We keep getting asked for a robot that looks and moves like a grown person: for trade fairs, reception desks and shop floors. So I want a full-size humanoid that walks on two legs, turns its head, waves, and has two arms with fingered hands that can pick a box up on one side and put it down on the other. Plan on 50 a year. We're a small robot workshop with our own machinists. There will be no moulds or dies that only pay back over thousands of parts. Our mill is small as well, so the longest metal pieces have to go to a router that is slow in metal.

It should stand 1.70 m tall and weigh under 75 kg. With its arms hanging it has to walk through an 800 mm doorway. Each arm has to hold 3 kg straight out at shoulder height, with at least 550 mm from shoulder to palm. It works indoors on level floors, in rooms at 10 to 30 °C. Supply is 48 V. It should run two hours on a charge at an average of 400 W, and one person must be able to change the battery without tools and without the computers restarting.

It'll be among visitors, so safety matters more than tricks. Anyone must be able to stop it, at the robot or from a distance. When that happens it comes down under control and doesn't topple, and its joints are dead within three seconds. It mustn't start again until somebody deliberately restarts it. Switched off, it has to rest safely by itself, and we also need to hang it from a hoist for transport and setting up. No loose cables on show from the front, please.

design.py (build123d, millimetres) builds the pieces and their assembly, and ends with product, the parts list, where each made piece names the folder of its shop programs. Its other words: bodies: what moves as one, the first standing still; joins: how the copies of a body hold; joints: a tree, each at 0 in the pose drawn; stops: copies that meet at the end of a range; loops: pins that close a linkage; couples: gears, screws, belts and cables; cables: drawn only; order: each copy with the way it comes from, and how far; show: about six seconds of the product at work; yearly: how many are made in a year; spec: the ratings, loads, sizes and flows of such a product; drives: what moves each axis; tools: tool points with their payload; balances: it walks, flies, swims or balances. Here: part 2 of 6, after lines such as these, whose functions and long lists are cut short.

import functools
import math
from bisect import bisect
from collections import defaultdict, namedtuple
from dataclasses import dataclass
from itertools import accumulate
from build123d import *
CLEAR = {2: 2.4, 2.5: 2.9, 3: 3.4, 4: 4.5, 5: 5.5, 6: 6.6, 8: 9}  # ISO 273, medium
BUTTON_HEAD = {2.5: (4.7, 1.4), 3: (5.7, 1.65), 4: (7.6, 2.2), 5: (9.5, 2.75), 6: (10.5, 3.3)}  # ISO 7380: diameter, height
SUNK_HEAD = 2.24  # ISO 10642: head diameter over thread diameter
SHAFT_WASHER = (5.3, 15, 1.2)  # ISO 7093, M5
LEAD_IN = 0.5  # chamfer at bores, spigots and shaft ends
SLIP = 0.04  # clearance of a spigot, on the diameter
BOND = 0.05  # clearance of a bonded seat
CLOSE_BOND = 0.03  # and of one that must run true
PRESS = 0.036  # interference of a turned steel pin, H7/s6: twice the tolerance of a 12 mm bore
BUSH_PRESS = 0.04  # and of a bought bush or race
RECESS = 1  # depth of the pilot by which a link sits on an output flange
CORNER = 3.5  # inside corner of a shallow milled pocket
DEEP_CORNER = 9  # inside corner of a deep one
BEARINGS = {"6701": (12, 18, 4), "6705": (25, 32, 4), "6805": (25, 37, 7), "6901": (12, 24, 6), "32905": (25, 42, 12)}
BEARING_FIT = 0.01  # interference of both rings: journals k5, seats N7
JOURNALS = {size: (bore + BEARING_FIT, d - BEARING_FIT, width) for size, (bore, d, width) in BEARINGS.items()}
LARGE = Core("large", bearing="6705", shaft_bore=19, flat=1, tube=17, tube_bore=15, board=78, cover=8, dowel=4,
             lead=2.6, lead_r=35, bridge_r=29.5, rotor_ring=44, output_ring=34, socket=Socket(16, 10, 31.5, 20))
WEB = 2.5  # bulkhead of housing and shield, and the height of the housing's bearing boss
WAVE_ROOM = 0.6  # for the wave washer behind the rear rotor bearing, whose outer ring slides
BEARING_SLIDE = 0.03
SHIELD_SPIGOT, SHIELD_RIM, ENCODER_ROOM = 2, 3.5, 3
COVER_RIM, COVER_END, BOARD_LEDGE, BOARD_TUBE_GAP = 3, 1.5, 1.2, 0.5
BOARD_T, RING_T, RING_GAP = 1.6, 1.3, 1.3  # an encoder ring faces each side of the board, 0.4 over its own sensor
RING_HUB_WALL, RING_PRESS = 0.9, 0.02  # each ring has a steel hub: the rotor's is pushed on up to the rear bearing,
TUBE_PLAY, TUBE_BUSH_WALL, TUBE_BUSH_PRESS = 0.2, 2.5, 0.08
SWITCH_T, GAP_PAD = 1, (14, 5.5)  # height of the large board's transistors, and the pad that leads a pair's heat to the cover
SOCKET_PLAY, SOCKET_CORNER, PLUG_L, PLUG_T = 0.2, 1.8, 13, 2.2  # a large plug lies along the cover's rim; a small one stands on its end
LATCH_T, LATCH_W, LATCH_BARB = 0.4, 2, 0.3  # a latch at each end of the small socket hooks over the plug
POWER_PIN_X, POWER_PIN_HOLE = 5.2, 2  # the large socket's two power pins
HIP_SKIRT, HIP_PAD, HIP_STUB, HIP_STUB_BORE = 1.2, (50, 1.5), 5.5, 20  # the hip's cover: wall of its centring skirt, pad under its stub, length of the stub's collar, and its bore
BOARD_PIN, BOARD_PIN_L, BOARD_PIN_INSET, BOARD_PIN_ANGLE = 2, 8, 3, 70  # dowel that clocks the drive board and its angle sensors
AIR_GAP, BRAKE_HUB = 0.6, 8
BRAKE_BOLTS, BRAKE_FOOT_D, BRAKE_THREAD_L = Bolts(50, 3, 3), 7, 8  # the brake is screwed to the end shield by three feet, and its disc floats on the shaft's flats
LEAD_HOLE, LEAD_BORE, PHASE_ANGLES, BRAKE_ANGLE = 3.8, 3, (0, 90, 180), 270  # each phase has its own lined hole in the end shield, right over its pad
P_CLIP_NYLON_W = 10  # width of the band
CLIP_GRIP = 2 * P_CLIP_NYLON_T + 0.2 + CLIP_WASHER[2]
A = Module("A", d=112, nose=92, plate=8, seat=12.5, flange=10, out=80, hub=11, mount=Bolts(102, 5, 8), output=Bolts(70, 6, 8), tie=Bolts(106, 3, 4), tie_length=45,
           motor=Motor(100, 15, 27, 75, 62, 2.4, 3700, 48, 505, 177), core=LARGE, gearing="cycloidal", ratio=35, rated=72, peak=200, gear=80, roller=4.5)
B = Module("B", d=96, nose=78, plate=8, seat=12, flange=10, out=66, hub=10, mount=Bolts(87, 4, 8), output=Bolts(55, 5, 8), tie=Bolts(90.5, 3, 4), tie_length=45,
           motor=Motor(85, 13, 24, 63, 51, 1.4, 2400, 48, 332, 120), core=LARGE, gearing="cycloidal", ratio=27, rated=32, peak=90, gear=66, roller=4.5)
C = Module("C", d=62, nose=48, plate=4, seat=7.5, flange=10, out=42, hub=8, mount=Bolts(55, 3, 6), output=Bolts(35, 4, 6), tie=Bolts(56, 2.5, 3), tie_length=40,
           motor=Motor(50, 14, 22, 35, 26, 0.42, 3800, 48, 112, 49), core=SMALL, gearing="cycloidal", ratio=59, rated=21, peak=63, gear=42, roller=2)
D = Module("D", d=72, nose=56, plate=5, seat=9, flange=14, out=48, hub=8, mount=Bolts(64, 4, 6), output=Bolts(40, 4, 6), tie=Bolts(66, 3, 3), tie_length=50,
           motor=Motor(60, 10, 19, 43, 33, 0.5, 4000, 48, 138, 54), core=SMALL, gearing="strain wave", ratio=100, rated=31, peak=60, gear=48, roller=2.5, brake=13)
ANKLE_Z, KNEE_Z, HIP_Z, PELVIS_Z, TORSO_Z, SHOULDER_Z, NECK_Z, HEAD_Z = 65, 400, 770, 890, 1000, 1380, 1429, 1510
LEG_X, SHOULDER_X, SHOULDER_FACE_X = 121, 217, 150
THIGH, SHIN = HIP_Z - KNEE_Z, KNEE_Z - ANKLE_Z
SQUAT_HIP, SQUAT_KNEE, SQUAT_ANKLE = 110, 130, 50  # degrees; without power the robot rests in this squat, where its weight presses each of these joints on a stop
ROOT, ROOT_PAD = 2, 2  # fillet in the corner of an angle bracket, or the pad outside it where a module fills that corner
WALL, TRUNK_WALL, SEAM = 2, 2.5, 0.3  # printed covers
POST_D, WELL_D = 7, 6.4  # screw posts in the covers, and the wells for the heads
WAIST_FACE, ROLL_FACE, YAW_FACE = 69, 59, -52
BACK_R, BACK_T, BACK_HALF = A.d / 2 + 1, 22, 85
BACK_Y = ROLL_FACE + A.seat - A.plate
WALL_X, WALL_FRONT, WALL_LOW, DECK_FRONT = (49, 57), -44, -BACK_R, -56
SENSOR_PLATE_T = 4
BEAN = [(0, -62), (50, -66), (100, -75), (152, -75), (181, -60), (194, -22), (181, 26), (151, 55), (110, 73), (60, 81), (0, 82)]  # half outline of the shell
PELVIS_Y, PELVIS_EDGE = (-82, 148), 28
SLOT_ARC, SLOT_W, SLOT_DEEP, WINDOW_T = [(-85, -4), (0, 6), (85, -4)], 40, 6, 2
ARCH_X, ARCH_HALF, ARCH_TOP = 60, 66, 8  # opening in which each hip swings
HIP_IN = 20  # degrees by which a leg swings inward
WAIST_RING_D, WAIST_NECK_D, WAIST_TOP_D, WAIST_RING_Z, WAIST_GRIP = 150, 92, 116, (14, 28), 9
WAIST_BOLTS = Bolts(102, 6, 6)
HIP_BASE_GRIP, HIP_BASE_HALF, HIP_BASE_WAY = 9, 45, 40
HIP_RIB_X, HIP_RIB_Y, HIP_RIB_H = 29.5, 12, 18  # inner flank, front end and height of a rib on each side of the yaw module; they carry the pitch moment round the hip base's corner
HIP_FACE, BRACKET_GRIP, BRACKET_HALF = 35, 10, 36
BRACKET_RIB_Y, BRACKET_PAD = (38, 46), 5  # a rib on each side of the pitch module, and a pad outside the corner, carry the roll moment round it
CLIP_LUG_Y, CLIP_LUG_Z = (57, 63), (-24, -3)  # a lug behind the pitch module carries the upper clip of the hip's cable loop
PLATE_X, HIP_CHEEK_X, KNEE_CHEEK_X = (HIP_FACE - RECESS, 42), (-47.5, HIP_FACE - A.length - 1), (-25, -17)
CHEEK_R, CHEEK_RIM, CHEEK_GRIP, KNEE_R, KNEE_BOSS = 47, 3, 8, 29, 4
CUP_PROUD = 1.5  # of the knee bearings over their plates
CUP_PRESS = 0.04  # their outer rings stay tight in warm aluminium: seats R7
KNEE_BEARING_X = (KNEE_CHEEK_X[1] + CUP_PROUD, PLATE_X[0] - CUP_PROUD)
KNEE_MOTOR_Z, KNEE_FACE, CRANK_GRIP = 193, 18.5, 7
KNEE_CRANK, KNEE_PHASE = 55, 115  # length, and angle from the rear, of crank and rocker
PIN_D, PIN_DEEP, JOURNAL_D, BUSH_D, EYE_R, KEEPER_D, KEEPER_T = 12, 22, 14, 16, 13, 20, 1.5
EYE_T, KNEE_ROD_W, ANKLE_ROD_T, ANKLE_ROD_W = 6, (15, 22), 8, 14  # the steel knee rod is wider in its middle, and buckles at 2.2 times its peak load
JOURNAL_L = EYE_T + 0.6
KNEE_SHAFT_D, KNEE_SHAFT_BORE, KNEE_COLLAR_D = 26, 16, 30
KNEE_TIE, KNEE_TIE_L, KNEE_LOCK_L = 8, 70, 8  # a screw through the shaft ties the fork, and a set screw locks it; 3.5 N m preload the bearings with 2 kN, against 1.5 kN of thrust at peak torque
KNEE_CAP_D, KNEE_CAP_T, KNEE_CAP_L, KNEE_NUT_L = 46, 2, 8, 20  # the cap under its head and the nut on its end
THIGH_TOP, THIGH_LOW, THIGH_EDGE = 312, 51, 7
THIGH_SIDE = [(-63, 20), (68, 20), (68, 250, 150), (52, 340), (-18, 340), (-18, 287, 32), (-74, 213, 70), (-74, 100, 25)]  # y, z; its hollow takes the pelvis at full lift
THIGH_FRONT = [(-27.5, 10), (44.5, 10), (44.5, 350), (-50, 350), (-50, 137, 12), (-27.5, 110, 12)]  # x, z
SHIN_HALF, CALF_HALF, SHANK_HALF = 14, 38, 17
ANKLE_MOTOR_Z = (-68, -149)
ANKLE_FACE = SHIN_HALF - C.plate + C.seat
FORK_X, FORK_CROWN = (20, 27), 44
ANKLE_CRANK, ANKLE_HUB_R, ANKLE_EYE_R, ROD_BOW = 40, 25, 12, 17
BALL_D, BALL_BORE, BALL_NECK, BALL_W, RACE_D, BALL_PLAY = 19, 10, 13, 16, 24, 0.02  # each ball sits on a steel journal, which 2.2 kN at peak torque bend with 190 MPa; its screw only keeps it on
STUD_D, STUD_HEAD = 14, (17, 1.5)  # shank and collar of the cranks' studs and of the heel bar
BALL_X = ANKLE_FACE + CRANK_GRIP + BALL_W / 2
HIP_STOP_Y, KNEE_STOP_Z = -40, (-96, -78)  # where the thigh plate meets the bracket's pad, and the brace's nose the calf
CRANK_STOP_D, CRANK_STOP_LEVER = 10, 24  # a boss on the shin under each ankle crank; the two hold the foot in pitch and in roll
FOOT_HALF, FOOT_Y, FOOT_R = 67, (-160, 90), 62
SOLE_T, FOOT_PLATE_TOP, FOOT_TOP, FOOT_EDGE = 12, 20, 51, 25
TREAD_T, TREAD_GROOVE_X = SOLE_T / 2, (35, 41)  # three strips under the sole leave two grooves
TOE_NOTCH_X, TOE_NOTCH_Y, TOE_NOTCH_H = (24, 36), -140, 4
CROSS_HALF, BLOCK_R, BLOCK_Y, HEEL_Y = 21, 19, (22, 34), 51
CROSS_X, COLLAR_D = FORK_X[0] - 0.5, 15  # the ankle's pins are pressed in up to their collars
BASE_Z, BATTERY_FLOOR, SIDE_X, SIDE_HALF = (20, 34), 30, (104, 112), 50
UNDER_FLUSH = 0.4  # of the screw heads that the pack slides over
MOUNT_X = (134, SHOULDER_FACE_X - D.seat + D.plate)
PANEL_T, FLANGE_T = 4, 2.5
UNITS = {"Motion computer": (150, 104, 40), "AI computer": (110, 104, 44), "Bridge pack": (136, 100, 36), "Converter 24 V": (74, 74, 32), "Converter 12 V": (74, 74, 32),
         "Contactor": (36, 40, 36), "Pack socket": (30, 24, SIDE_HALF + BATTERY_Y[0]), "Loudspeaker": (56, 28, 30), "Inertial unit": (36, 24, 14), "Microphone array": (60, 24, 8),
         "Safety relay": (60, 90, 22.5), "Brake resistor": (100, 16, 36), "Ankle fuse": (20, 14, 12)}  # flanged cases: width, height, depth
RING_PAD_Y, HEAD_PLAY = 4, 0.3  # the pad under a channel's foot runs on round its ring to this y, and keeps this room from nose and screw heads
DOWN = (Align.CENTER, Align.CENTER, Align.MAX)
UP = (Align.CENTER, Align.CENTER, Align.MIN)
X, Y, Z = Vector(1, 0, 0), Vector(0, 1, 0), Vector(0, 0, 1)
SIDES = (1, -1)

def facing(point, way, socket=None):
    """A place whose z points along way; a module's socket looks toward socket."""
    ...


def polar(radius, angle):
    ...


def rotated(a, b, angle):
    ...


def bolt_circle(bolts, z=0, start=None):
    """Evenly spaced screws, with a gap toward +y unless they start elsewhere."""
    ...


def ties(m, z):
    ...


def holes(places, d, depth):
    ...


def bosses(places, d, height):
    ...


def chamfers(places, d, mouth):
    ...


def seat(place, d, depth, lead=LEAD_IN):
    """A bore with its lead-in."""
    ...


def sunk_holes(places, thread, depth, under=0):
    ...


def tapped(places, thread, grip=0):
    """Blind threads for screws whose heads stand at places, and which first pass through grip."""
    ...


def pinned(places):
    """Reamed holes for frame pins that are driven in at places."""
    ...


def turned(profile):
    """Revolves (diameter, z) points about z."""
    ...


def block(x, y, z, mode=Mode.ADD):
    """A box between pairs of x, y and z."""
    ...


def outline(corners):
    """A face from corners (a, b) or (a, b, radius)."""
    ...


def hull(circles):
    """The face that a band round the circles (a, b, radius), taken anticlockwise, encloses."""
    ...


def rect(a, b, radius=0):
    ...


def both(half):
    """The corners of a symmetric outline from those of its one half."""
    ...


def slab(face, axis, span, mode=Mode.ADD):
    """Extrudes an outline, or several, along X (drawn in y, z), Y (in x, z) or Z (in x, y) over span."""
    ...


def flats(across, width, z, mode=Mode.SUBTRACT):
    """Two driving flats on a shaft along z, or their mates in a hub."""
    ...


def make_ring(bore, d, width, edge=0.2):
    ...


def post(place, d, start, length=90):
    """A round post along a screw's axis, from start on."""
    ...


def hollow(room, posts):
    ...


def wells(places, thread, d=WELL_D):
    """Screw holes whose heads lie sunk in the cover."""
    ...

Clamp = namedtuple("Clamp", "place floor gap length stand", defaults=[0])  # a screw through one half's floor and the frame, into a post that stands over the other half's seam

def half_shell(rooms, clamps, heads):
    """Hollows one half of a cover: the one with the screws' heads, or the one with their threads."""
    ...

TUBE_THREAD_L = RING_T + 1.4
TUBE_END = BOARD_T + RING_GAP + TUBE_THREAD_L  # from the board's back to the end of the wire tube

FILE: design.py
def board_pin(core, s=1):
    """Its place on the board; s = -1 on the end shield, to which the board turns its back."""
    x, y = polar(core.board / 2 - BOARD_PIN_INSET, BOARD_PIN_ANGLE)
    return s * x, y


def brake_screws(z):
    return [p * Rot(180, 0, 0) for p in bolt_circle(BRAKE_BOLTS, z)]


def make_shield(m):
    """End shield: the rear rotor bearing slides in it against a wave washer. Behind it lies the encoder room."""
    with BuildPart() as shield:
        _, race, width = BEARINGS[m.core.bearing]
        top, boss, rim, floor = m.shield_top, m.rear_boss, m.shield_top - SHIELD_SPIGOT, m.board_top + ENCODER_ROOM
        room, bore, shoulder = m.core.board - 2 * BOARD_LEDGE, race + BEARING_SLIDE, boss - width - WAVE_ROOM
        turned([(bore + 0.6, boss), (race + 4, boss), (race + 4, top), (m.motor.d - 1, top), (m.motor.d, top - LEAD_IN), (m.motor.d, rim), (m.d, rim), (m.d, m.board_top),
                (room, m.board_top), (room, floor), (race - 3, floor), (race - 3, shoulder), (bore, shoulder), (bore, boss - 0.3)])
        holes(ties(m, rim), CLEAR[m.tie.thread], SHIELD_RIM)
        holes(m.leads, LEAD_HOLE, WEB)
        holes([Pos(*board_pin(m.core, -1), top)], BOARD_PIN, WEB)
        if m.brake:
            sunk_holes(brake_screws(m.board_top), BRAKE_BOLTS.thread, top - m.board_top, UNDER_FLUSH)
    return shield.part


def make_wave_washer(core):
    d = BEARINGS[core.bearing][1]
    return make_ring(d - 3, d - 0.3, WAVE_ROOM, 0.1)


def socket_place(core, which):
    """On the drive board's face, with -y outward. which: 1 or -1; the two are wired alike."""
    return Rot(0, 0, which * core.socket.angle) * Pos(0, -core.socket.r, BOARD_T)


def make_module_cover(m, stub=False, windows=True):
    """Clamps the drive board by its rim. At the hip a skirt centres it on the end shield, and it has a stub for the support bearing."""
    with BuildPart() as cover:
        core, (journal, _, width) = m.core, JOURNALS["6805"]
        top, end, room, bore = m.board_top, -m.length, core.board - 2 * BOARD_LEDGE, core.tube + 2 * TUBE_BUSH_WALL
        collar, tip, skirt, pilot = end - HIP_STUB, end - HIP_STUB - width, m.d + 2 * HIP_SKIRT, m.d + SLIP
        rim = [(pilot, top), (pilot, top + 2.7), (pilot + 0.6, top + 3), (skirt, top + 3), (skirt, top - COVER_RIM)] if stub else [(m.d, top), (m.d, top - COVER_RIM)]
        back = [(HIP_PAD[0], end), (HIP_PAD[0] - 6, end - HIP_PAD[1]), (journal + 3, end - HIP_PAD[1]), (journal + 3, collar), (journal, collar), (journal, tip + LEAD_IN), (journal - 1, tip),
                (HIP_STUB_BORE, tip), (HIP_STUB_BORE, end - 0.3), (bore, end - 0.3)] if stub else [(bore, end)]
        turned([(core.board + 0.2, top), *rim, (m.dome, top - COVER_RIM), (m.dome, end + 0.8), (m.dome - 1.6, end), *back,
                (bore, end + COVER_END), (room, end + COVER_END), (room, top - BOARD_T), (core.board + 0.2, top - BOARD_T)])
        holes(ties(m, top), CLEAR[m.tie.thread], COVER_RIM)
        if windows:
            w, depth = core.socket.w / 2 + (SOCKET_PLAY if core is LARGE else LATCH_T + 3 * LATCH_BARB), core.socket.depth / 2 + SOCKET_PLAY
            sill = COVER_RIM if core is LARGE else BOARD_T
            window = Pos(0, 0, sill - BOARD_T) * rect((-w, w), (-m.d / 4 if core is LARGE else -depth, depth), SOCKET_CORNER + SOCKET_PLAY)
            extrude([m.board * socket_place(core, which) * window for which in SIDES], core.cover - sill, dir=-Z, mode=Mode.SUBTRACT)
    return cover.part


def make_tube_bush(core):
    """About the drive board. It shuts the cover round the wire tube, steadies the hub on the tube's end, and leads the cable over its edge."""
    with BuildPart() as bush:
        d, bore, low, lip, ceiling = core.tube + 2 * TUBE_BUSH_WALL + TUBE_BUSH_PRESS, core.tube + 2 * RING_HUB_WALL + TUBE_PLAY, TUBE_END - 1, TUBE_END + 0.3, core.cover - COVER_END
        turned([(bore + 0.6, low), (2 * core.tube, low), (2 * core.tube, ceiling), (d, ceiling), (d, core.cover - 0.3), (d - 0.6, core.cover),
                (core.tube_bore + 2, core.cover), (core.tube_bore, core.cover - 1), (core.tube_bore, lip), (bore, lip), (bore, low + 0.3)])
    return bush.part


def make_gap_pad():
    with BuildPart() as pad:
        block((-GAP_PAD[1] / 2, GAP_PAD[1] / 2), (-GAP_PAD[0] / 2, GAP_PAD[0] / 2), (BOARD_T + SWITCH_T, LARGE.cover - COVER_END))
    return pad.part


def make_drive_board(core):
    with BuildPart() as board:
        Cylinder(core.board / 2, BOARD_T, align=UP)
        Hole(core.tube / 2 + BOARD_TUBE_GAP)
        holes([Pos(*board_pin(core), BOARD_T)], BOARD_PIN + 0.1, BOARD_T)
        if core is LARGE:
            holes([socket_place(core, which) * Pos(s * POWER_PIN_X, 0) for which in SIDES for s in SIDES], POWER_PIN_HOLE, BOARD_T)
    return board.part


def make_rotor_encoder_ring(core):
    """Its hub stops on the rear bearing's inner ring."""
    with BuildPart() as ring:
        shaft, _, width = BEARINGS[core.bearing]
        bore, hub, top = shaft + BEARING_FIT - RING_PRESS, shaft + 2 * RING_HUB_WALL, SHIELD_SPIGOT + SHIELD_RIM + WEB + WAVE_ROOM - width - RING_GAP
        turned([(bore, 0), (core.rotor_ring, 0), (core.rotor_ring, RING_T), (hub, RING_T), (hub, top), (bore, top)])
    return ring.part


def make_output_encoder_ring(core):
    """Its hub is threaded, and slotted for a key."""
    with BuildPart() as ring:
        hub, top = core.tube + 2 * RING_HUB_WALL, TUBE_THREAD_L
        turned([(core.tube, 0), (core.output_ring, 0), (core.output_ring, RING_T), (hub, RING_T), (hub, top), (core.tube, top)])
        block((-hub, hub), (-0.6, 0.6), (top - 0.5, top), Mode.SUBTRACT)
    return ring.part


def make_brake_body():
    with BuildPart() as brake:
        low, bore = D.brake_low, D.shaft + 7
        turned([(bore, low), (D.motor.d, low), (D.motor.d, low + 9.5), (bore, low + 9.5), (bore, low + 8.2), (51, low + 8.2), (51, low + 6.3), (bore, low + 6.3)])
        slab([Rot(0, 0, angle) * rect((26, D.motor.d), (-2, 2)) for angle in PHASE_ANGLES], Z, (low, low + 9.5), Mode.SUBTRACT)  # slots for the motor's leads
        bosses(bolt_circle(BRAKE_BOLTS, D.shield_top), BRAKE_FOOT_D, low - D.shield_top)
        holes(brake_screws(D.shield_top), BRAKE_BOLTS.thread, BRAKE_THREAD_L)
    return brake.part


def make_brake_disc():
    with BuildPart() as disc:
        low, top, bore, hub = D.brake_low + 1, D.brake_low + BRAKE_HUB, D.shaft + 2 + SLIP, D.shaft + 6
        turned([(bore, low), (hub, low), (hub, top - 1.5), (50, top - 1.5), (50, top), (bore, top)])
        flats(D.shaft + 2 - 2 * D.core.flat + SLIP, hub / 2.5, (low, top), Mode.ADD)
    return disc.part


def make_lead_bush():
    """Lines a hole in the end shield from the motor's side."""
    with BuildPart() as bush:
        d = LEAD_HOLE - BOND
        turned([(LEAD_BORE, 0.5), (d + 1, 0.5), (d + 1, 0), (d, 0), (d, -WEB), (LEAD_BORE, -WEB)])
    return bush.part


def plug_nose(core, play, mode):
    """What of a plug enters its socket: one corner is cut as a key, and a latch stands out on each side of the large one."""
    w, depth, top = core.socket.w / 2 - 1 - play, core.socket.depth / 2, core.cover - BOARD_T
    keyed = lambda low, high: outline([(-w, low), (w, low), (w, high - 1), (w - 1, high), (-w, high)])
    if core is LARGE:
        slab(keyed(2 + play, top - 0.6 - play), Y, (-depth, depth - 2 - play), mode)
        block((-w - 0.3, w + 0.3), (play - 1, 1 - play), (2.6 + play, 4.2 - play), mode)
    else:
        slab(keyed(play + 0.8 - depth, depth - 0.8 - play), Z, (1 + play, top), mode)


def make_module_socket(core):
    """Soldered to the drive board, flush with the cover: the large one opens outward, the small one toward the cover's end."""
    with BuildPart() as socket:
        w, depth, top = core.socket.w / 2, core.socket.depth / 2, core.cover - BOARD_T
        if core is LARGE:
            slab(outline(both([(w, -depth), (w, depth, SOCKET_CORNER)])), Z, (0, top))
        else:
            slab(rect((-w, w), (-depth, depth), 0.5), Z, (0, top))
            inner, outer, hook = w + LATCH_BARB, w + LATCH_BARB + LATCH_T, top + PLUG_T
            latch = [(w, 0), (outer, 0), (outer, hook + 1.2), (inner, hook + 1.2), (w - LATCH_BARB, hook), (inner, hook), (inner, 1), (w, 1)]
            slab([outline([(s * x, z) for x, z in latch]) for s in SIDES], Y, (-LATCH_W / 2, LATCH_W / 2))
        plug_nose(core, 0, Mode.SUBTRACT)
    return socket.part


def make_module_plug(core):
    with BuildPart() as plug:
        w, depth, top = core.socket.w / 2, core.socket.depth / 2, core.cover - BOARD_T
        if core is LARGE:
            slab(outline(both([(w - 0.4, -depth - PLUG_L, 2), (w - 0.4, -depth)])), Z, (COVER_RIM - BOARD_T + SOCKET_PLAY, top))
        else:
            slab(rect((-w, w), (-depth, depth), 0.5), Z, (top, top + PLUG_T))
        plug_nose(core, 0.05, Mode.ADD)
    return plug.part


def module_seat(m, place, lead=LEAD_IN):
    """In the link that carries the module: the bore for its nose, and the holes of its screws."""
    seat(place * Location((0, 0, -m.seat), (180, 0, 0)), m.nose, m.plate, lead)
    holes([place * p for p in bolt_circle(m.mount, m.plate - m.seat)], CLEAR[m.mount.thread], m.plate)


def head_room(m, place, pad):
    """Where a pad thickens that link: room for the nose, and a notch for each screw's head."""
    r = BUTTON_HEAD[m.mount.thread][0] / 2 + HEAD_PLAY
    heads = [hull([(0, 0, r), (p.position.X, p.position.Y, r)]) for p in bolt_circle(m.mount)]
    room = Face(Wire.make_circle(m.nose / 2 + HEAD_PLAY)) + heads
    extrude(place * Pos(0, 0, m.plate - m.seat) * room, pad, dir=Plane(place).z_dir, mode=Mode.SUBTRACT)


def output_screws(m, place, grip, left_out=()):
    return [place * p for k, p in enumerate(bolt_circle(m.output, grip)) if k not in left_out]


def output_seat(m, place, grip, left_out=()):
    """In the link that the module turns: pilot recess, dowel hole, cable bore and countersunk holes."""
    seat(place * Location((0, 0, -RECESS), (180, 0, 0)), m.out, RECESS, 0.3)
    holes([place * Pos(0, m.output.circle / 2, grip)], m.core.dowel, grip)
    holes([place * Pos(0, 0, grip)], m.core.tube + 4, grip)
    sunk_holes(output_screws(m, place, grip, left_out), m.output.thread, grip)


# ---- Pelvis

WAIST = facing((0, 0, WAIST_FACE), Z, Y)
HIP_ROLL = [facing((s * LEG_X, ROLL_FACE, 0), -Y, X * -s) for s in SIDES]
DECK_TOP = BACK_R + B.plate
WALL_MID = sum(WALL_X) / 2
DECK_BACK_SCREWS = [Pos(x, BACK_Y + BACK_T / 2, DECK_TOP) for x in (-63, -21, 21, 63)]
DECK_PINS = [Pos(s * x, y, DECK_TOP) for x, y in ((42, BACK_Y + BACK_T / 2), (WALL_MID, -15)) for s in SIDES]  # two into the back, and one into each wall
WALL_PIN = Pos(-WALL_MID, 0, 0) * DECK_PINS[2]
PELVIS_CAMERA = facing((0, WALL_FRONT - SENSOR_PLATE_T, -4), -Y, -Z)
INERTIAL_UNIT = PELVIS_CAMERA * Pos(0, -28, 0)
CAMERA_SCREWS = [Location((s * 22.5, 0, -SENSOR_PLATE_T), (180, 0, 0)) for s in SIDES]


def wall_screws(x):
    """From the deck, the back, the sensor plate and the two shells into a pelvis wall at x."""
    return ([Pos(x, y, DECK_TOP) for y in (-34, 4, 44)], [facing((x, BACK_Y + BACK_T, z), Y) for z in (-36, 0, 36)],
            [facing((x, WALL_FRONT - SENSOR_PLATE_T, z), -Y) for z in (-34, -4)], [facing((x, y, WALL_LOW - 3), -Z) for y in (-39, 50)])


def shell_deck_screws(half):
    """From the sides for the front shell and from behind for the rear one, so that the torso covers none."""
    z = DECK_TOP - B.plate / 2
    return [facing((s * (BACK_HALF + 3), -44, z), X * s) if half > 0 else facing((s * 40, BACK_Y + BACK_T + 3, z), Y) for s in SIDES]


def flange_screws(name, place=Location()):
    w, h, _ = UNITS[name]
    return [place * Pos(s * (w / 2 + 4.5), y, FLANGE_T) for s in SIDES for y in ((h / 2 - 8, 8 - h / 2) if h > 80 else (0,))]


def make_pelvis_back():
    with BuildPart() as back:
        slab(hull([(-LEG_X, 0, BACK_R), (LEG_X, 0, BACK_R)]), Y, (BACK_Y, BACK_Y + A.plate))
        block((-BACK_HALF, BACK_HALF), (BACK_Y, BACK_Y + BACK_T), (-BACK_R, BACK_R))
        slab(rect((-42, 42), (-47, 36), DEEP_CORNER), Y, (BACK_Y + A.plate, BACK_Y + BACK_T), Mode.SUBTRACT)
        slab(rect((-20, 20), (-36, 32), DEEP_CORNER), Y, (BACK_Y, BACK_Y + BACK_T), Mode.SUBTRACT)  # cable way
        for s, place in zip(SIDES, HIP_ROLL):
            holes([place * Pos(0, 0, -A.seat)], A.d + 1, BACK_T)
            module_seat(A, place)
            holes(wall_screws(s * WALL_MID)[1], CLEAR[4], BACK_T)
        tapped(DECK_BACK_SCREWS, 5, B.plate)
        pinned(DECK_PINS[:2])
    return back.part


def make_pelvis_deck():
    with BuildPart() as deck:
        slab(rect((-BACK_HALF, BACK_HALF), (DECK_FRONT, BACK_Y + BACK_T), 5), Z, (BACK_R, DECK_TOP))
        module_seat(B, WAIST)
        holes(DECK_BACK_SCREWS, CLEAR[5], B.plate)
        pinned(DECK_PINS)
        for s in SIDES:
            holes(wall_screws(s * WALL_MID)[0], CLEAR[4], B.plate)
            tapped(shell_deck_screws(s), 4, 3)
    return deck.part


def make_pelvis_wall():
    with BuildPart() as wall:
        span = [x - WALL_MID for x in WALL_X]
        block(span, (WALL_FRONT, BACK_Y), (WALL_LOW, BACK_R))
        slab(rect((WALL_FRONT + 18, BACK_Y - 18), (WALL_LOW + 18, BACK_R - 18), 16), X, span, Mode.SUBTRACT)
        slab(outline(both([(32, WALL_LOW - 1), (14, WALL_LOW + 7, 20)])), X, span, Mode.SUBTRACT)  # the hip cheek swings in here
        for places, grip in zip(wall_screws(0), (B.plate, BACK_T, SENSOR_PLATE_T, 3)):
            tapped(places, 4, grip)
        pinned([WALL_PIN])
    return wall.part


def make_sensor_plate():
    with BuildPart() as plate:
        slab(rect((-WALL_X[1] - 2, WALL_X[1] + 2), (-46, 5), 4), Y, (WALL_FRONT - SENSOR_PLATE_T, WALL_FRONT))
        holes([p for s in SIDES for p in wall_screws(s * WALL_MID)[2]], CLEAR[4], SENSOR_PLATE_T)
        holes([PELVIS_CAMERA * p for p in CAMERA_SCREWS], CLEAR[3], SENSOR_PLATE_T)
        holes([PELVIS_CAMERA * Pos(0, -7, 0), INERTIAL_UNIT], 10, SENSOR_PLATE_T)
        tapped(flange_screws("Inertial unit", INERTIAL_UNIT), 3)
    return plate.part


def slot_face(width):
    with BuildSketch() as slot:
        SlotArc(Edge.make_three_point_arc(*SLOT_ARC), width)
    return slot.sketch.face()


@functools.cache
def pelvis_body(inset):
    with BuildPart() as bean:
        curve = Edge.make_spline([Vector(*p) for p in both(BEAN)], periodic=True)
        points = [curve @ (k / 36) + Z.cross(curve % (k / 36)) * inset for k in range(36)]
        slab(Face(Wire([Edge.make_spline(points, periodic=True)])), Y, (PELVIS_Y[0] + inset, PELVIS_Y[1] - inset))
        fillet(bean.edges().filter_by(GeomType.LINE, reverse=True), PELVIS_EDGE - inset)
    return bean.part


def make_pelvis_shell(half):
    """half: 1 the front, with the sensor slot; -1 the back, with vents."""
    outer, room, frame, slot = pelvis_body(0), pelvis_body(TRUNK_WALL), slot_face(SLOT_W + 14), slot_face(SLOT_W)
    screws = [*shell_deck_screws(half), *[wall_screws(s * WALL_MID)[3][half < 0] for s in SIDES]]
    with BuildPart() as shell:
        add(outer)
        hollow(room, [post(p, 13, -3) for p in screws])
        split(bisect_by=Plane.XZ, keep=Keep.TOP if half > 0 else Keep.BOTTOM)
        wells(screws, 4, 8.6)
        holes([Pos(0, 0, 100)], WAIST_NECK_D + 4, 40)
        for s in SIDES:
            slab(rect((-ARCH_HALF, ARCH_HALF), (-140, ARCH_TOP), 14), X, sorted((s * ARCH_X, s * 220)), Mode.SUBTRACT)
            holes([Pos(s * LEG_X, 0, 0) * Rot(0, s * HIP_IN, 0) * facing((s * (HIP_CHEEK_X[0] - 1.5), 0, HIP_Z - PELVIS_Z), X * -s)], 2 * CHEEK_R + 2, 30)
        if half > 0:
            slab(frame, Y, (PELVIS_Y[0] + 1, PELVIS_Y[0] + SLOT_DEEP))
            slab(slot, Y, (PELVIS_Y[0], PELVIS_Y[0] + SLOT_DEEP), Mode.SUBTRACT)
            chamfer(shell.faces().filter_by(Axis.Y).sort_by(Axis.Y)[0].inner_wires()[0].edges(), 4)
        else:
            slab([rect((-50, 50), (z - 2, z + 2), 2) for z in range(-20, 30, 10)], Y, (PELVIS_Y[1] - 5, PELVIS_Y[1]), Mode.SUBTRACT)  # vents
    return shell.part


def make_slot_window():
    pane = slot_face(SLOT_W + 10)
    with BuildPart() as window:
        slab(pane, Y, (PELVIS_Y[0] + SLOT_DEEP, PELVIS_Y[0] + SLOT_DEEP + WINDOW_T))
    return window.part


def make_waist_ring():
    with BuildPart() as ring:
        (low, high), top = WAIST_RING_Z, TORSO_Z + BASE_Z[0] - PELVIS_Z - WAIST_FACE
        turned([(0, -RECESS), (WAIST_NECK_D, -RECESS), (WAIST_NECK_D, low), (WAIST_RING_D - 2, low), (WAIST_RING_D, low + 1), (WAIST_RING_D, high - 1), (WAIST_RING_D - 2, high),
                (WAIST_TOP_D, high), (WAIST_TOP_D, top), (88, top), (88, high - 6), (76, high - 6), (76, WAIST_GRIP), (0, WAIST_GRIP)])
        output_seat(B, Location(), WAIST_GRIP)
        tapped(bolt_circle(WAIST_BOLTS, top), WAIST_BOLTS.thread)
    return ring.part


# ---- Hip

HIP_YAW = facing((0, 0, YAW_FACE), -Z, -Y)
HIP_PITCH = facing((HIP_FACE, 0, 0), X, Y)
BRACKET_YAW = Pos(0, 0, PELVIS_Z - HIP_Z) * HIP_YAW
BRACKET_DOWEL = BRACKET_YAW * Pos(0, B.output.circle / 2, 0)
BRACKET_LOW = BRACKET_YAW.position.Z - BRACKET_GRIP - BRACKET_PAD
HIP_CLIP = facing((P_CLIP_NYLON_W / 2, CLIP_LUG_Y[1] + CLIP_GRIP, CLIP_LUG_Z[1] - 6), Y, -X)
UNDER_RING = [k for k, p in enumerate(bolt_circle(B.output)) if (HIP_YAW * p).position.X > 20]  # the two screws that the bracket's ring leaves no room for


def make_hip_base():
    """Ribbed angle from the roll module's output to the yaw module."""
    with BuildPart() as base:
        r, low, inner, outer = B.d / 2 + 1, YAW_FACE + B.seat - B.plate, ROLL_FACE - HIP_BASE_GRIP, ROLL_FACE + RECESS
        ribs = (low + B.plate, low + B.plate + HIP_RIB_H)
        slab(outline(both([(r, -r, r), (r, outer)])), Z, (low, low + B.plate))
        slab(outline(both([(r, low), (r, ribs[1] + 4, 20), (HIP_BASE_HALF, -4, 20), (HIP_BASE_HALF, HIP_BASE_HALF, HIP_BASE_HALF)])), Y, (inner, outer))
        block((-r, r), (HIP_RIB_Y, inner), ribs)
        holes([Pos(0, 0, ribs[1])], B.d + 1, HIP_RIB_H)
        slab(rect((-HIP_RIB_X, HIP_RIB_X), (0, inner), DEEP_CORNER), Z, ribs, Mode.SUBTRACT)  # the two lowest screws go in between the ribs
        block((-r, r), (B.d / 2 - 3.5, outer), (low - ROOT_PAD, low))
        module_seat(B, HIP_YAW)
        output_seat(A, Pos(-LEG_X, 0, 0) * HIP_ROLL[0], HIP_BASE_GRIP)
        holes([facing((0, inner, 0), -Y)], HIP_BASE_WAY, HIP_BASE_GRIP)  # the cable rises through this over the yaw module
        holes([facing((-A.output.circle / 2, inner, 0), -Y)], A.core.dowel, HIP_BASE_GRIP)  # the dowel's hole on the other leg
    return base.part


def make_thigh_bracket():
    """Ribbed angle from the yaw module's output to the pitch module."""
    with BuildPart() as bracket:
        r, w, (rib, wide), top = A.d / 2, BRACKET_HALF, BRACKET_RIB_Y, BRACKET_YAW.position.Z + RECESS
        inner, outer, under = HIP_FACE - A.seat, PLATE_X[1], top - RECESS - BRACKET_GRIP
        over = lambda y: (y, math.sqrt((r + 0.6) ** 2 - y ** 2))
        slab(hull([(0, 0, w), (0, 5 - wide, 5), (outer - 5, 5 - wide, 5), (outer - 5, wide - 5, 5), (0, wide - 5, 5)]), Z, (under, top))
        slab(outline(both([(r, -r, r), (r, 22, r), (wide, 38, 12), (wide, under)])), X, (inner, inner + A.plate))
        for s in SIDES:
            slab(outline([(s * y, *more) for y, *more in [(rib - 7, under + 1), (rib - 7, under), (rib, under, 6.5), over(rib), over(wide), (wide, under + 1)]]), X, (0, inner))
        slab(outline([(inner, -wide), (outer, -wide, 5), (outer, wide, 5), (inner, wide)]), Z, (BRACKET_LOW, under))
        slab(outline([(0, 0), polar(r - 0.1, -54), *[(CLIP_LUG_Y[1], z) for z in CLIP_LUG_Z], (r - 3.6, 25)]), X, (inner, inner + A.plate))
        block((0, inner + A.plate), CLIP_LUG_Y, CLIP_LUG_Z)
        holes([HIP_CLIP], 4, CLIP_GRIP + CLIP_LUG_Y[1] - CLIP_LUG_Y[0])
        module_seat(A, HIP_PITCH)
        output_seat(B, BRACKET_YAW, BRACKET_GRIP, UNDER_RING)
        slab(rect((-4.5, 4.5), (0, 24), CORNER), Z, (under, top), Mode.SUBTRACT)  # cable way
    return bracket.part


# ---- Thigh

KNEE_MOTOR = facing((KNEE_FACE, 0, KNEE_MOTOR_Z), X, Y + Z)
KNEE_PIN = polar(KNEE_CRANK, KNEE_PHASE)
ROD_X = KNEE_FACE + CRANK_GRIP + 0.5
BRACE_TOP = [(y, 277) for y in (-4, 17, 38)]
BRACE_BLOCK = ((-11, 45), (268, 286))  # y, z
BRACE_CLIP = facing((-10, BRACE_BLOCK[0][1] + CLIP_GRIP, sum(BRACE_BLOCK[1]) / 2), Y, Z)
ANKLE_FUSE = facing((KNEE_FACE - A.seat, 14, 259), -X, -Z)
HIP_SUPPORT_X = HIP_FACE - A.length - HIP_STUB
THIGH_CLIP = facing((KNEE_FACE - A.seat - CLIP_GRIP, 16, 117), -X, -Z)
SHIN_CLIP = facing((2, CALF_HALF + CLIP_GRIP, -38), Y, Z)
PLATE_SCREWS = [facing((PLATE_X[1], y, z), X) for y, z in (*BRACE_TOP, (1, 120), (18, 128))]
PLATE_PINS = [facing((PLATE_X[1], y, z), X) for y, z in ((6.5, 277), (9.5, 124))]
HIP_CHEEK_SCREWS = [facing((HIP_CHEEK_X[1] - CHEEK_GRIP, y, z), -X) for y, z in BRACE_TOP]
KNEE_CHEEK_SCREWS = [facing((KNEE_CHEEK_X[0], y, z), -X) for y in (-40, -6) for z in (102, 120)]
KNEE_CHEEK_PINS = [facing((KNEE_CHEEK_X[0], y, 111), -X) for y in (-42, -4)]


def thigh_cover_screws(half):
    outer, inner = [[(-6, 298), (-52, 108)], [(40, 298), (38, 146)]][half < 0], [(-6, 298), (40, 298)][half < 0]
    return [facing((PLATE_X[1] + 0.5 + WALL, y, z), X) for y, z in outer], [facing((HIP_CHEEK_X[0] - 0.5 - WALL, *inner), -X)]


def bearing_seat(place, size, thickness, proud=0, press=BEARING_FIT, bonded=False):
    """A bonded ring slides in, and finds its place along the axis before it sets."""
    _, d, width = BEARINGS[size]
    seat(place, d + (CLOSE_BOND if bonded else -press), width - proud + 0.3 * bonded)
    holes([place], d - 4, thickness)


HIP_END = [(CHEEK_R, THIGH + CHEEK_R, CHEEK_R), (-CHEEK_R, THIGH + CHEEK_R, CHEEK_R), (-CHEEK_R, 349, CHEEK_R), (-12.5, 316, 20)]
KNEE_END = [(-KNEE_R, 14, 40), (-KNEE_R, -KNEE_R, KNEE_R), (KNEE_R, -KNEE_R, KNEE_R), (KNEE_R, 10, KNEE_R), (-6, 64, 30)]


def make_thigh_plate():
    with BuildPart() as plate:
        toe, low = rotated(HIP_STOP_Y, BRACKET_LOW, SQUAT_HIP)
        stop = [(-CHEEK_R, THIGH + low + (CHEEK_R + toe) * math.tan(math.radians(180 - SQUAT_HIP)), 30), (toe, THIGH + low, 3), (HIP_END[-1][0], THIGH + low, CORNER)]
        slab(outline([*KNEE_END, (CHEEK_R, 130, 30), *HIP_END[:2], *stop, (-12.5, 285, 36), (-62, 219, 64), (-62, 100, 60)]), X, PLATE_X)
        bosses([facing((PLATE_X[1], 0, 0), X)], 2 * KNEE_R - 6, KNEE_BOSS)
        slab(outline([(-46, 144, 12), (30, 158, 12), (30, 258, 12), (-12, 258, 12), (-46, 213, 12)]), X, PLATE_X, Mode.SUBTRACT)
        bearing_seat(facing((PLATE_X[0], 0, 0), -X), "32905", 12, CUP_PROUD, CUP_PRESS)
        pinned(PLATE_PINS)
        output_seat(A, Pos(0, 0, THIGH) * HIP_PITCH, PLATE_X[1] - HIP_FACE)
        sunk_holes(PLATE_SCREWS, 5, 8)
        holes([p for half in SIDES for p in thigh_cover_screws(half)[0]], 3, 12)
    return plate.part


def make_hip_cheek():
    """Its bearing places it, and its screws have play in their holes."""
    with BuildPart() as cheek:
        slab(outline([(CHEEK_R, 266, 8), *HIP_END, (-12.5, 266, 8)]), X, HIP_CHEEK_X)
        holes([facing((HIP_CHEEK_X[1], 0, THIGH), X)], 2 * (CHEEK_R - CHEEK_RIM), HIP_CHEEK_X[1] - HIP_SUPPORT_X)  # room for the cover's stub
        bearing_seat(facing((HIP_SUPPORT_X, 0, THIGH), X), "6805", 14, bonded=True)
        wells(HIP_CHEEK_SCREWS, 5, 10)
        tapped([p for half in SIDES for p in thigh_cover_screws(half)[1]], 3, 0.5 + WALL)
    return cheek.part


def make_knee_cheek():
    with BuildPart() as cheek:
        slab(outline([*KNEE_END, (4, 96, 20), (4, 130, 8), (-50, 130, 8), (-50, 76, 40)]), X, KNEE_CHEEK_X)
        bosses([facing((KNEE_CHEEK_X[0], 0, 0), -X)], 2 * KNEE_R - 6, KNEE_BOSS)
        bearing_seat(facing((KNEE_CHEEK_X[1], 0, 0), X), "32905", 12, CUP_PROUD, CUP_PRESS)
        pinned(KNEE_CHEEK_PINS)
        sunk_holes(KNEE_CHEEK_SCREWS, 5, 8)
    return cheek.part


def make_thigh_brace():
    """Web that carries the knee module, with the blocks that space the plate and the two cheeks."""
    with BuildPart() as brace:
        web = (KNEE_FACE - A.seat, KNEE_FACE - A.seat + A.plate)
        slab(hull([(-42, 100, 8), (-4, 100, 8), (22, 118, 8), (0, KNEE_MOTOR_Z, A.d / 2 + 1), (38, 279, 9), (-4, 279, 9), (-1, KNEE_MOTOR_Z, A.d / 2 + 1)]), X, web)
        slab(outline([(-20, 100), (-20, 92), (12, 92, 20), *[(*rotated(CALF_HALF, z, SQUAT_KNEE), 4) for z in KNEE_STOP_Z[::-1]], (30, 140), (0, 140)]), X, web)  # nose that stops the shin
        slab(rect(*BRACE_BLOCK, 4), X, (HIP_CHEEK_X[1], PLATE_X[0]))
        slab(rect((-48, 2), (94, 128), 6), X, (KNEE_CHEEK_X[1], web[0]))
        slab(hull([(1, 120, 8), (18, 128, 8)]), X, (web[1], PLATE_X[0]))
        module_seat(A, KNEE_MOTOR)
        tapped([*PLATE_SCREWS, *KNEE_CHEEK_SCREWS], 5, 8)
        tapped(HIP_CHEEK_SCREWS, 5, CHEEK_GRIP)
        pinned([*PLATE_PINS, *KNEE_CHEEK_PINS])
        holes(flange_screws("Ankle fuse", ANKLE_FUSE), 3, FLANGE_T + A.plate)
        holes([THIGH_CLIP], 4, CLIP_GRIP + A.plate)
        tapped([BRACE_CLIP], 4, CLIP_GRIP)
    return brace.part


def make_knee_crank():
    """In one with its journal, which bears 8.6 kN at peak torque at the ends of the knee's travel."""
    with BuildPart() as crank:
        slab(hull([(0, 0, 44), (*KNEE_PIN, EYE_R)]), X, (KNEE_FACE - RECESS, KNEE_FACE + CRANK_GRIP))
        output_seat(A, Pos(0, 0, -KNEE_MOTOR_Z) * KNEE_MOTOR, CRANK_GRIP)
        end = facing((KNEE_FACE + CRANK_GRIP + JOURNAL_L, *KNEE_PIN), X)
        bosses([end * Pos(0, 0, -JOURNAL_L)], JOURNAL_D - SLIP, JOURNAL_L)
        tapped([end], 3)
        chamfers([end], 3, 4.2)
    return crank.part


def rod_eyes(length, bore):
    for z in (0, length):
        for s in SIDES:
            block((s * EYE_T / 2, s * EYE_T), (-30, 30), (z - RACE_D + 6, z + RACE_D - 6), Mode.SUBTRACT)
            seat(facing((s * EYE_T / 2, 0, z), X * s), bore, EYE_T, 0.3)

def make_knee_rod():
    """Narrow where it passes the knee shaft in a full squat."""
    with BuildPart() as rod:
        r, (w, belly), top = EYE_R, (v / 2 for v in KNEE_ROD_W), KNEE_MOTOR_Z
        half = [(r, -r, r), (r, 5, r), (w, 24, 20), (w, 56, 40), (belly, 80, 80)]
        slab(outline(both([*half, *[(y, top - z, corner) for y, z, corner in half[::-1]]])), X, (-EYE_T / 2, EYE_T / 2))
        for z in (0, top):
            seat(facing((EYE_T / 2, 0, z), X), BUSH_D, EYE_T, 0.3)
    return rod.part


def make_link_bush():
    return make_ring(JOURNAL_D + 0.03, BUSH_D + BUSH_PRESS, EYE_T)


def make_link_pin():
    """Pressed into a through hole of the shin's rocker up to its shoulder, at z = 0. A screwed keeper holds the rod on it."""
    with BuildPart() as pin:
        d, journal = PIN_D + PRESS, JOURNAL_D - SLIP
        turned([(0, -PIN_DEEP), (d - 1, -PIN_DEEP), (d, LEAD_IN - PIN_DEEP), (d, 0), (journal, 0), (journal, JOURNAL_L - 0.3), (journal - 0.6, JOURNAL_L), (0, JOURNAL_L)])
        tapped([Pos(0, 0, JOURNAL_L)], 3)
        chamfers([Pos(0, 0, JOURNAL_L)], 3, 4.2)
    return pin.part


def make_rod_keeper():
    with BuildPart() as keeper:
        Cylinder(KEEPER_D / 2, KEEPER_T, align=DOWN)
        holes([Location()], 4.2, KEEPER_T)
        chamfers([Location()], 4.2, SUNK_HEAD * 3)
    return keeper.part


def make_knee_shaft():
    """Its collar and the shin's boss hold the shin between the two bearings."""
    with BuildPart() as shaft:
        (d, _, width), (a, b), middle = JOURNALS["32905"], KNEE_BEARING_X, KNEE_SHAFT_D + PRESS
        turned([(KNEE_SHAFT_BORE, a - width), (d - 1, a - width), (d, a - width + LEAD_IN), (d, a + 1), (middle, a + 2), (middle, KNEE_FACE + CRANK_GRIP), (KNEE_COLLAR_D, KNEE_FACE + CRANK_GRIP),
                (KNEE_COLLAR_D, b - 0.3), (KNEE_COLLAR_D - 0.6, b), (d, b), (d, b + width - LEAD_IN), (d - 1, b + width), (KNEE_SHAFT_BORE, b + width)])
    return shaft.part


def make_knee_cap(bore=CLEAR[KNEE_TIE], length=KNEE_CAP_L):
    """Bears on a side of the knee's fork behind the cup, and shuts the bearing in. Its hub stands free in the shaft; z = 0 is its outer face."""
    with BuildPart() as cap:
        pilot, hub, step = BEARINGS["32905"][1] - 4.2, KNEE_SHAFT_BORE - 1, -KNEE_CAP_T - RECESS
        turned([(bore, 0), (KNEE_CAP_D - 1, 0), (KNEE_CAP_D, -LEAD_IN), (KNEE_CAP_D, -KNEE_CAP_T), (pilot, -KNEE_CAP_T), (pilot, step + 0.3), (pilot - 0.6, step),
                (hub, step), (hub, LEAD_IN - length), (hub - 1, -length), (bore, -length)])
        if bore > KNEE_TIE:
            chamfers([Location()], bore, SUNK_HEAD * KNEE_TIE)
    return cap.part


def make_knee_nut():
    return make_knee_cap(KNEE_TIE, KNEE_NUT_L)


@functools.cache
def thigh_body(inset):
    with BuildPart() as thigh:
        side, front = (Face(outline(c).outer_wire().offset_2d(-inset)) if inset else outline(c) for c in (THIGH_SIDE, THIGH_FRONT))
        slab(side, X, (-60, 60))
        slab(front, Y, (-90, 90), Mode.INTERSECT)
        fillet([e for e in thigh.edges() if e.bounding_box().size.Z > 0.01], THIGH_EDGE - inset)
    return thigh.part


@functools.cache
def make_thigh_cover(half):
    outer, room, screws = thigh_body(0), thigh_body(WALL), sum(thigh_cover_screws(half), [])
    with BuildPart() as cover:
        add(outer)
        hollow(room, [post(p, POST_D + 2, -0.5 - WALL, 4) for p in screws])
        kept = [(-90, THIGH_LOW), (-30, THIGH_LOW), (0, 76), (0, THIGH_TOP), (-90, THIGH_TOP)] if half > 0 else [(0, 76), (90, 166), (90, THIGH_TOP), (0, THIGH_TOP)]
        slab(outline(kept), X, (-70, 70), Mode.INTERSECT)
        for x, s in ((THIGH_FRONT[2][0], 1), (THIGH_FRONT[3][0], -1)):
            slab(outline([(x + s, THIGH_TOP - 2.2), (x + s, THIGH_TOP + 1), (x - 2.2 * s, THIGH_TOP + 1)]), Y, (-90, 90), Mode.SUBTRACT)  # bevel at the top edge
        holes([facing((-60, 0, KNEE_MOTOR_Z), -X)], A.dome + 1.5, 14)  # the knee module's cover shows here, and sheds its heat
        holes(screws, CLEAR[3], 4)
    return cover.part


# ---- Shin, ankle and foot

ROCKER_PIN = facing((KNEE_FACE + CRANK_GRIP, *KNEE_PIN), X)
ANKLE_MOTORS = [facing((s * ANKLE_FACE, 0, z), X * s, Y) for s, z in zip(SIDES, ANKLE_MOTOR_Z)]
BLOCK_SCREWS = {s: [facing((x, s * y, SOLE_T), -Z) for x in (-11, 11) for y in ((28, 44) if s > 0 else (28,))] for s in SIDES}
BLOCK_PINS = {s: facing((0, s * 28, SOLE_T), -Z) for s in SIDES}
FOOT_CAP_SCREWS = [facing((s * x, y, SOLE_T + 4), -Z) for s in SIDES for x, y in ((30, -128), (49, 20))]


def make_shin():
    with BuildPart() as shin:
        low, (gap, fork) = -SHIN - SHANK_HALF, FORK_X
        slab(outline(both([(SHANK_HALF, low, SHANK_HALF), (SHANK_HALF, -222, 60), (CALF_HALF, -168, 40), (CALF_HALF, -29, 20), (30, -6, 20), (30, 30, 30)])), X, (-fork, fork))
        slab(outline(both([(fork, low - 1), (fork, -300, 30), (SHIN_HALF, -258, 40), (SHIN_HALF, 40)])), Y, (-50, 50), Mode.INTERSECT)
        slab(rect((-gap, gap), (low - 20, FORK_CROWN - SHIN), 10), Y, (-50, 50), Mode.SUBTRACT)
        slab(hull([(0, 0, 30), (*KNEE_PIN, EYE_R)]), X, (-SHIN_HALF, SHIN_HALF))
        slab(hull([(0, 0, 26), (*KNEE_PIN, EYE_R)]), X, (SHIN_HALF, KNEE_FACE + CRANK_GRIP))  # rocker
        bosses([facing((-SHIN_HALF, 0, 0), -X)], KNEE_COLLAR_D, -SHIN_HALF - KNEE_BEARING_X[0])
        seat(facing((KNEE_FACE + CRANK_GRIP, 0, 0), X), KNEE_SHAFT_D, 50)
        seat(ROCKER_PIN, PIN_D, KNEE_FACE + CRANK_GRIP + SHIN_HALF, 0.3)
        tapped([SHIN_CLIP], 4, CLIP_GRIP)
        flank = SQUAT_ANKLE + math.degrees(math.acos((ANKLE_HUB_R - ANKLE_EYE_R) / ANKLE_CRANK))
        y, z = rotated(ANKLE_HUB_R + CRANK_STOP_D / 2, CRANK_STOP_LEVER, -flank)
        for s, place in zip(SIDES, ANKLE_MOTORS):
            bosses([facing((s * SHIN_HALF, y, place.position.Z + z), X * s)], CRANK_STOP_D, ANKLE_FACE + CRANK_GRIP - SHIN_HALF)
            holes([place * Pos(0, 0, -C.seat)], C.d + 1, 2 * SHIN_HALF)
            module_seat(C, place)
            bearing_seat(facing((s * fork, 0, -SHIN), X * s), "6901", fork - gap)
            slab(outline(both([(11, -250, 8), (11, -220, 30), (19, -196, 8)])), X, sorted((s * 4, s * SHIN_HALF)), Mode.SUBTRACT)
    return shin.part


def make_ankle_crank():
    with BuildPart() as crank:
        slab(hull([(0, 0, ANKLE_HUB_R), (0, -ANKLE_CRANK, ANKLE_EYE_R)]), Z, (-RECESS, CRANK_GRIP))
        output_seat(C, Location(), CRANK_GRIP)
        seat(facing((0, -ANKLE_CRANK, -RECESS), -Z), STUD_D, CRANK_GRIP + RECESS, 0.3)
    return crank.part


def ball_journal(z):
    """From a ball's shoulder at z to the axis. It ends just inside the ball."""
    d, end = BALL_BORE - BALL_PLAY, z + BALL_W - 0.2
    return [(d, z), (d, end - LEAD_IN), (d - 1, end), (0, end)]


def make_ball_stud():
    """Pressed into the ankle crank from behind, up to its head."""
    with BuildPart() as stud:
        d, (head, height), journal = STUD_D + PRESS, STUD_HEAD, ball_journal(CRANK_GRIP)
        turned([(0, -RECESS - height), (head, -RECESS - height), (head, -RECESS), (d, -RECESS), (d, CRANK_GRIP - LEAD_IN), (d - 1, CRANK_GRIP), *journal])
        tapped([Pos(0, 0, journal[-1][1])], 5)
    return stud.part


def make_ankle_rod(which):
    """which: 0 the long one, which bows round the lower module; 1 the short one."""
    with BuildPart() as rod:
        top, r, w, bow = SHIN + ANKLE_MOTOR_Z[which], RACE_D / 2 + 3, ANKLE_ROD_W / 2, ROD_BOW * (which == 0)
        neck = lambda s: [(s * w + bow, top - 120, 80), (s * w + bow, top - 42 + 5 * s, 25 + s * w)] if bow else [(s * w, top - 26, 20)]
        edge = lambda s: [(s * r, -r, r), (s * r, 5, r), (s * w, 26, 20), *neck(s), *([(r - 3, top + r, r - 1)] if bow and s > 0 else [(s * r, top - 5, r), (s * r, top + r, r)])]
        slab(outline(edge(1) + edge(-1)[::-1]), X, (-ANKLE_ROD_T / 2, ANKLE_ROD_T / 2))
        rod_eyes(top, RACE_D)
    return rod.part


def make_rod_bearing_race():
    with BuildPart() as race:
        Cylinder((RACE_D + BUSH_PRESS) / 2, EYE_T)
        Sphere(BALL_D / 2 + 0.05, mode=Mode.SUBTRACT)
    return race.part


def make_rod_bearing_ball():
    with BuildPart() as ball:
        Sphere(BALL_D / 2)
        Cylinder(BALL_NECK / 2, BALL_W)
        Hole(BALL_BORE / 2)
        Box(BALL_D + 1, BALL_D + 1, BALL_W, mode=Mode.INTERSECT)
        chamfers([facing((0, 0, s * BALL_W / 2), Z * s) for s in SIDES], BALL_BORE, BALL_BORE + 2 * LEAD_IN)
    return ball.part


def make_ankle_cross():
    with BuildPart() as cross:
        d, w, r = BEARINGS["6901"][0], CROSS_X, 11
        slab(outline(both([(r, -CROSS_HALF), (r, -r, CORNER), (w, -r), (w, r), (r, r, CORNER), (r, CROSS_HALF)])), Z, (-r, r))
        seat(facing((w, 0, 0), X), d, 2 * w, 0.3)
        for s in SIDES:
            seat(facing((0, s * CROSS_HALF, 0), Y * s), d, 12, 0.3)
    return cross.part


def make_pitch_shaft():
    with BuildPart() as shaft:
        (d, _, width), end = BEARINGS["6901"], FORK_X[1]
        journal = [(d + BEARING_FIT, end - width), (d + BEARING_FIT, end - LEAD_IN), (d - 1, end), (0, end)]
        turned([*[(a, -z) for a, z in journal[::-1]], (d + PRESS, -CROSS_X), (d + PRESS, CROSS_X), (COLLAR_D, CROSS_X), (COLLAR_D, end - width), *journal])
        tapped([facing((0, 0, s * end), Z * s) for s in SIDES], 5)
    return shaft.part


def make_shaft_washer():
    return make_ring(*SHAFT_WASHER)


def make_roll_pin():
    """Pressed into the cross; z = 0 is its face."""
    with BuildPart() as pin:
        (d, _, width), collar = BEARINGS["6901"], BLOCK_Y[0] - CROSS_HALF
        turned([(0, -11), (d - 1, -11), (d + PRESS, -10.5), (d + PRESS, 0), (COLLAR_D, 0), (COLLAR_D, collar), (d + BEARING_FIT, collar), (d + BEARING_FIT, collar + width - LEAD_IN), (d - 1, collar + width), (0, collar + width)])
    return pin.part


def make_ankle_block(s):
    """s: -1 the front one; 1 the rear one, which also holds the heel bar."""
    with BuildPart() as stand:
        near, top = BLOCK_Y[0], ANKLE_Z + BLOCK_R
        slab(outline(both([(BLOCK_R, FOOT_PLATE_TOP), (BLOCK_R, top, BLOCK_R - 5)])), Y, (near, HEEL_Y) if s > 0 else (-BLOCK_Y[1], -near))
        bearing_seat(facing((0, s * near, ANKLE_Z), Y * -s), "6901", 7.5 if s > 0 else BLOCK_Y[1] - near, bonded=True)
        pinned([BLOCK_PINS[s]])
        tapped(BLOCK_SCREWS[s], 5, FOOT_PLATE_TOP - SOLE_T)
        if s > 0:
            block((-BLOCK_R, BLOCK_R), (BLOCK_Y[1] - 2, HEEL_Y), (ANKLE_Z + 11, top), Mode.SUBTRACT)
            seat(facing((BLOCK_R, ANKLE_CRANK, ANKLE_Z), X), STUD_D, 2 * BLOCK_R)
    return stand.part


def make_heel_bar():
    """In one with the journals of both rods' balls."""
    with BuildPart() as bar:
        end, d, collar = BALL_X - BALL_W / 2, STUD_D + PRESS, STUD_HEAD[0]
        journal = ball_journal(end)
        turned([*[(a, -z) for a, z in journal[::-1]], (d - 1, -end), (d, LEAD_IN - end), (d, BLOCK_R), (collar, BLOCK_R), (collar, end - 1.5), (collar - 3, end), *journal])
        tapped([facing((0, 0, s * journal[-1][1]), Z * s) for s in SIDES], 5)
    return bar.part


def footprint(inset):
    return rect((inset - FOOT_HALF, FOOT_HALF - inset), (FOOT_Y[0] + inset, FOOT_Y[1] - inset), FOOT_R - inset)


def make_foot_plate():
    with BuildPart() as plate:
        slab(footprint(0), Z, (SOLE_T, FOOT_PLATE_TOP))
        for s in SIDES:
            slab(rect(sorted((s * 24, s * 56)), (-112, 4), DEEP_CORNER), Z, (SOLE_T + 3, FOOT_PLATE_TOP), Mode.SUBTRACT)
            slab(rect(sorted(s * x for x in TOE_NOTCH_X), (FOOT_Y[0] - CORNER, TOE_NOTCH_Y), CORNER), Z, (SOLE_T, SOLE_T + TOE_NOTCH_H), Mode.SUBTRACT)
            sunk_holes(BLOCK_SCREWS[s], 5, 8)
        wells(FOOT_CAP_SCREWS, 3, 7)
        pinned(BLOCK_PINS.values())
    return plate.part


def foot_body(inset):
    with BuildPart() as dome:
        slab(footprint(4 + inset), Z, (FOOT_PLATE_TOP, FOOT_TOP - inset))
        fillet(dome.edges().group_by(Axis.Z)[-1], FOOT_EDGE - inset)
    return dome.part


def make_foot_cap():
    outer, room = foot_body(0), foot_body(TRUNK_WALL)
    with BuildPart() as cap:
        add(outer)
        half_shell([room], [Clamp(p, 4, 0, 13) for p in FOOT_CAP_SCREWS], heads=False)
        slab(outline(both([(24, -40, 8), (38, -16, 12), (40, 58, 14)])), Z, (FOOT_PLATE_TOP, FOOT_TOP), Mode.SUBTRACT)
    return cap.part


def make_sole(x=(-FOOT_HALF, FOOT_HALF), z=(TREAD_T, SOLE_T)):
    with BuildPart() as sole:
        slab(footprint(0), Z, z)
        block(x, FOOT_Y, z, Mode.INTERSECT)
        holes([p * Rot(180, 0, 0) for p in (*BLOCK_SCREWS[1], *BLOCK_SCREWS[-1])], 12, SOLE_T)  # the foot's screws come out through these
        holes([p * Rot(180, 0, 0) for p in FOOT_CAP_SCREWS], WELL_D, FOOT_PLATE_TOP)
    return sole.part


def make_middle_tread():
    return make_sole((-TREAD_GROOVE_X[0], TREAD_GROOVE_X[0]), (0, TREAD_T))


def make_side_tread():
    """Turned over, it serves the other edge."""
    return make_sole((TREAD_GROOVE_X[1], FOOT_HALF), (0, TREAD_T))


# ---- Torso

SIDE_MID, MOUNT_MID = sum(SIDE_X) / 2, sum(MOUNT_X) / 2
SHOULDER_PITCH = facing((SHOULDER_FACE_X, 0, SHOULDER_Z - TORSO_Z), X, -Y)
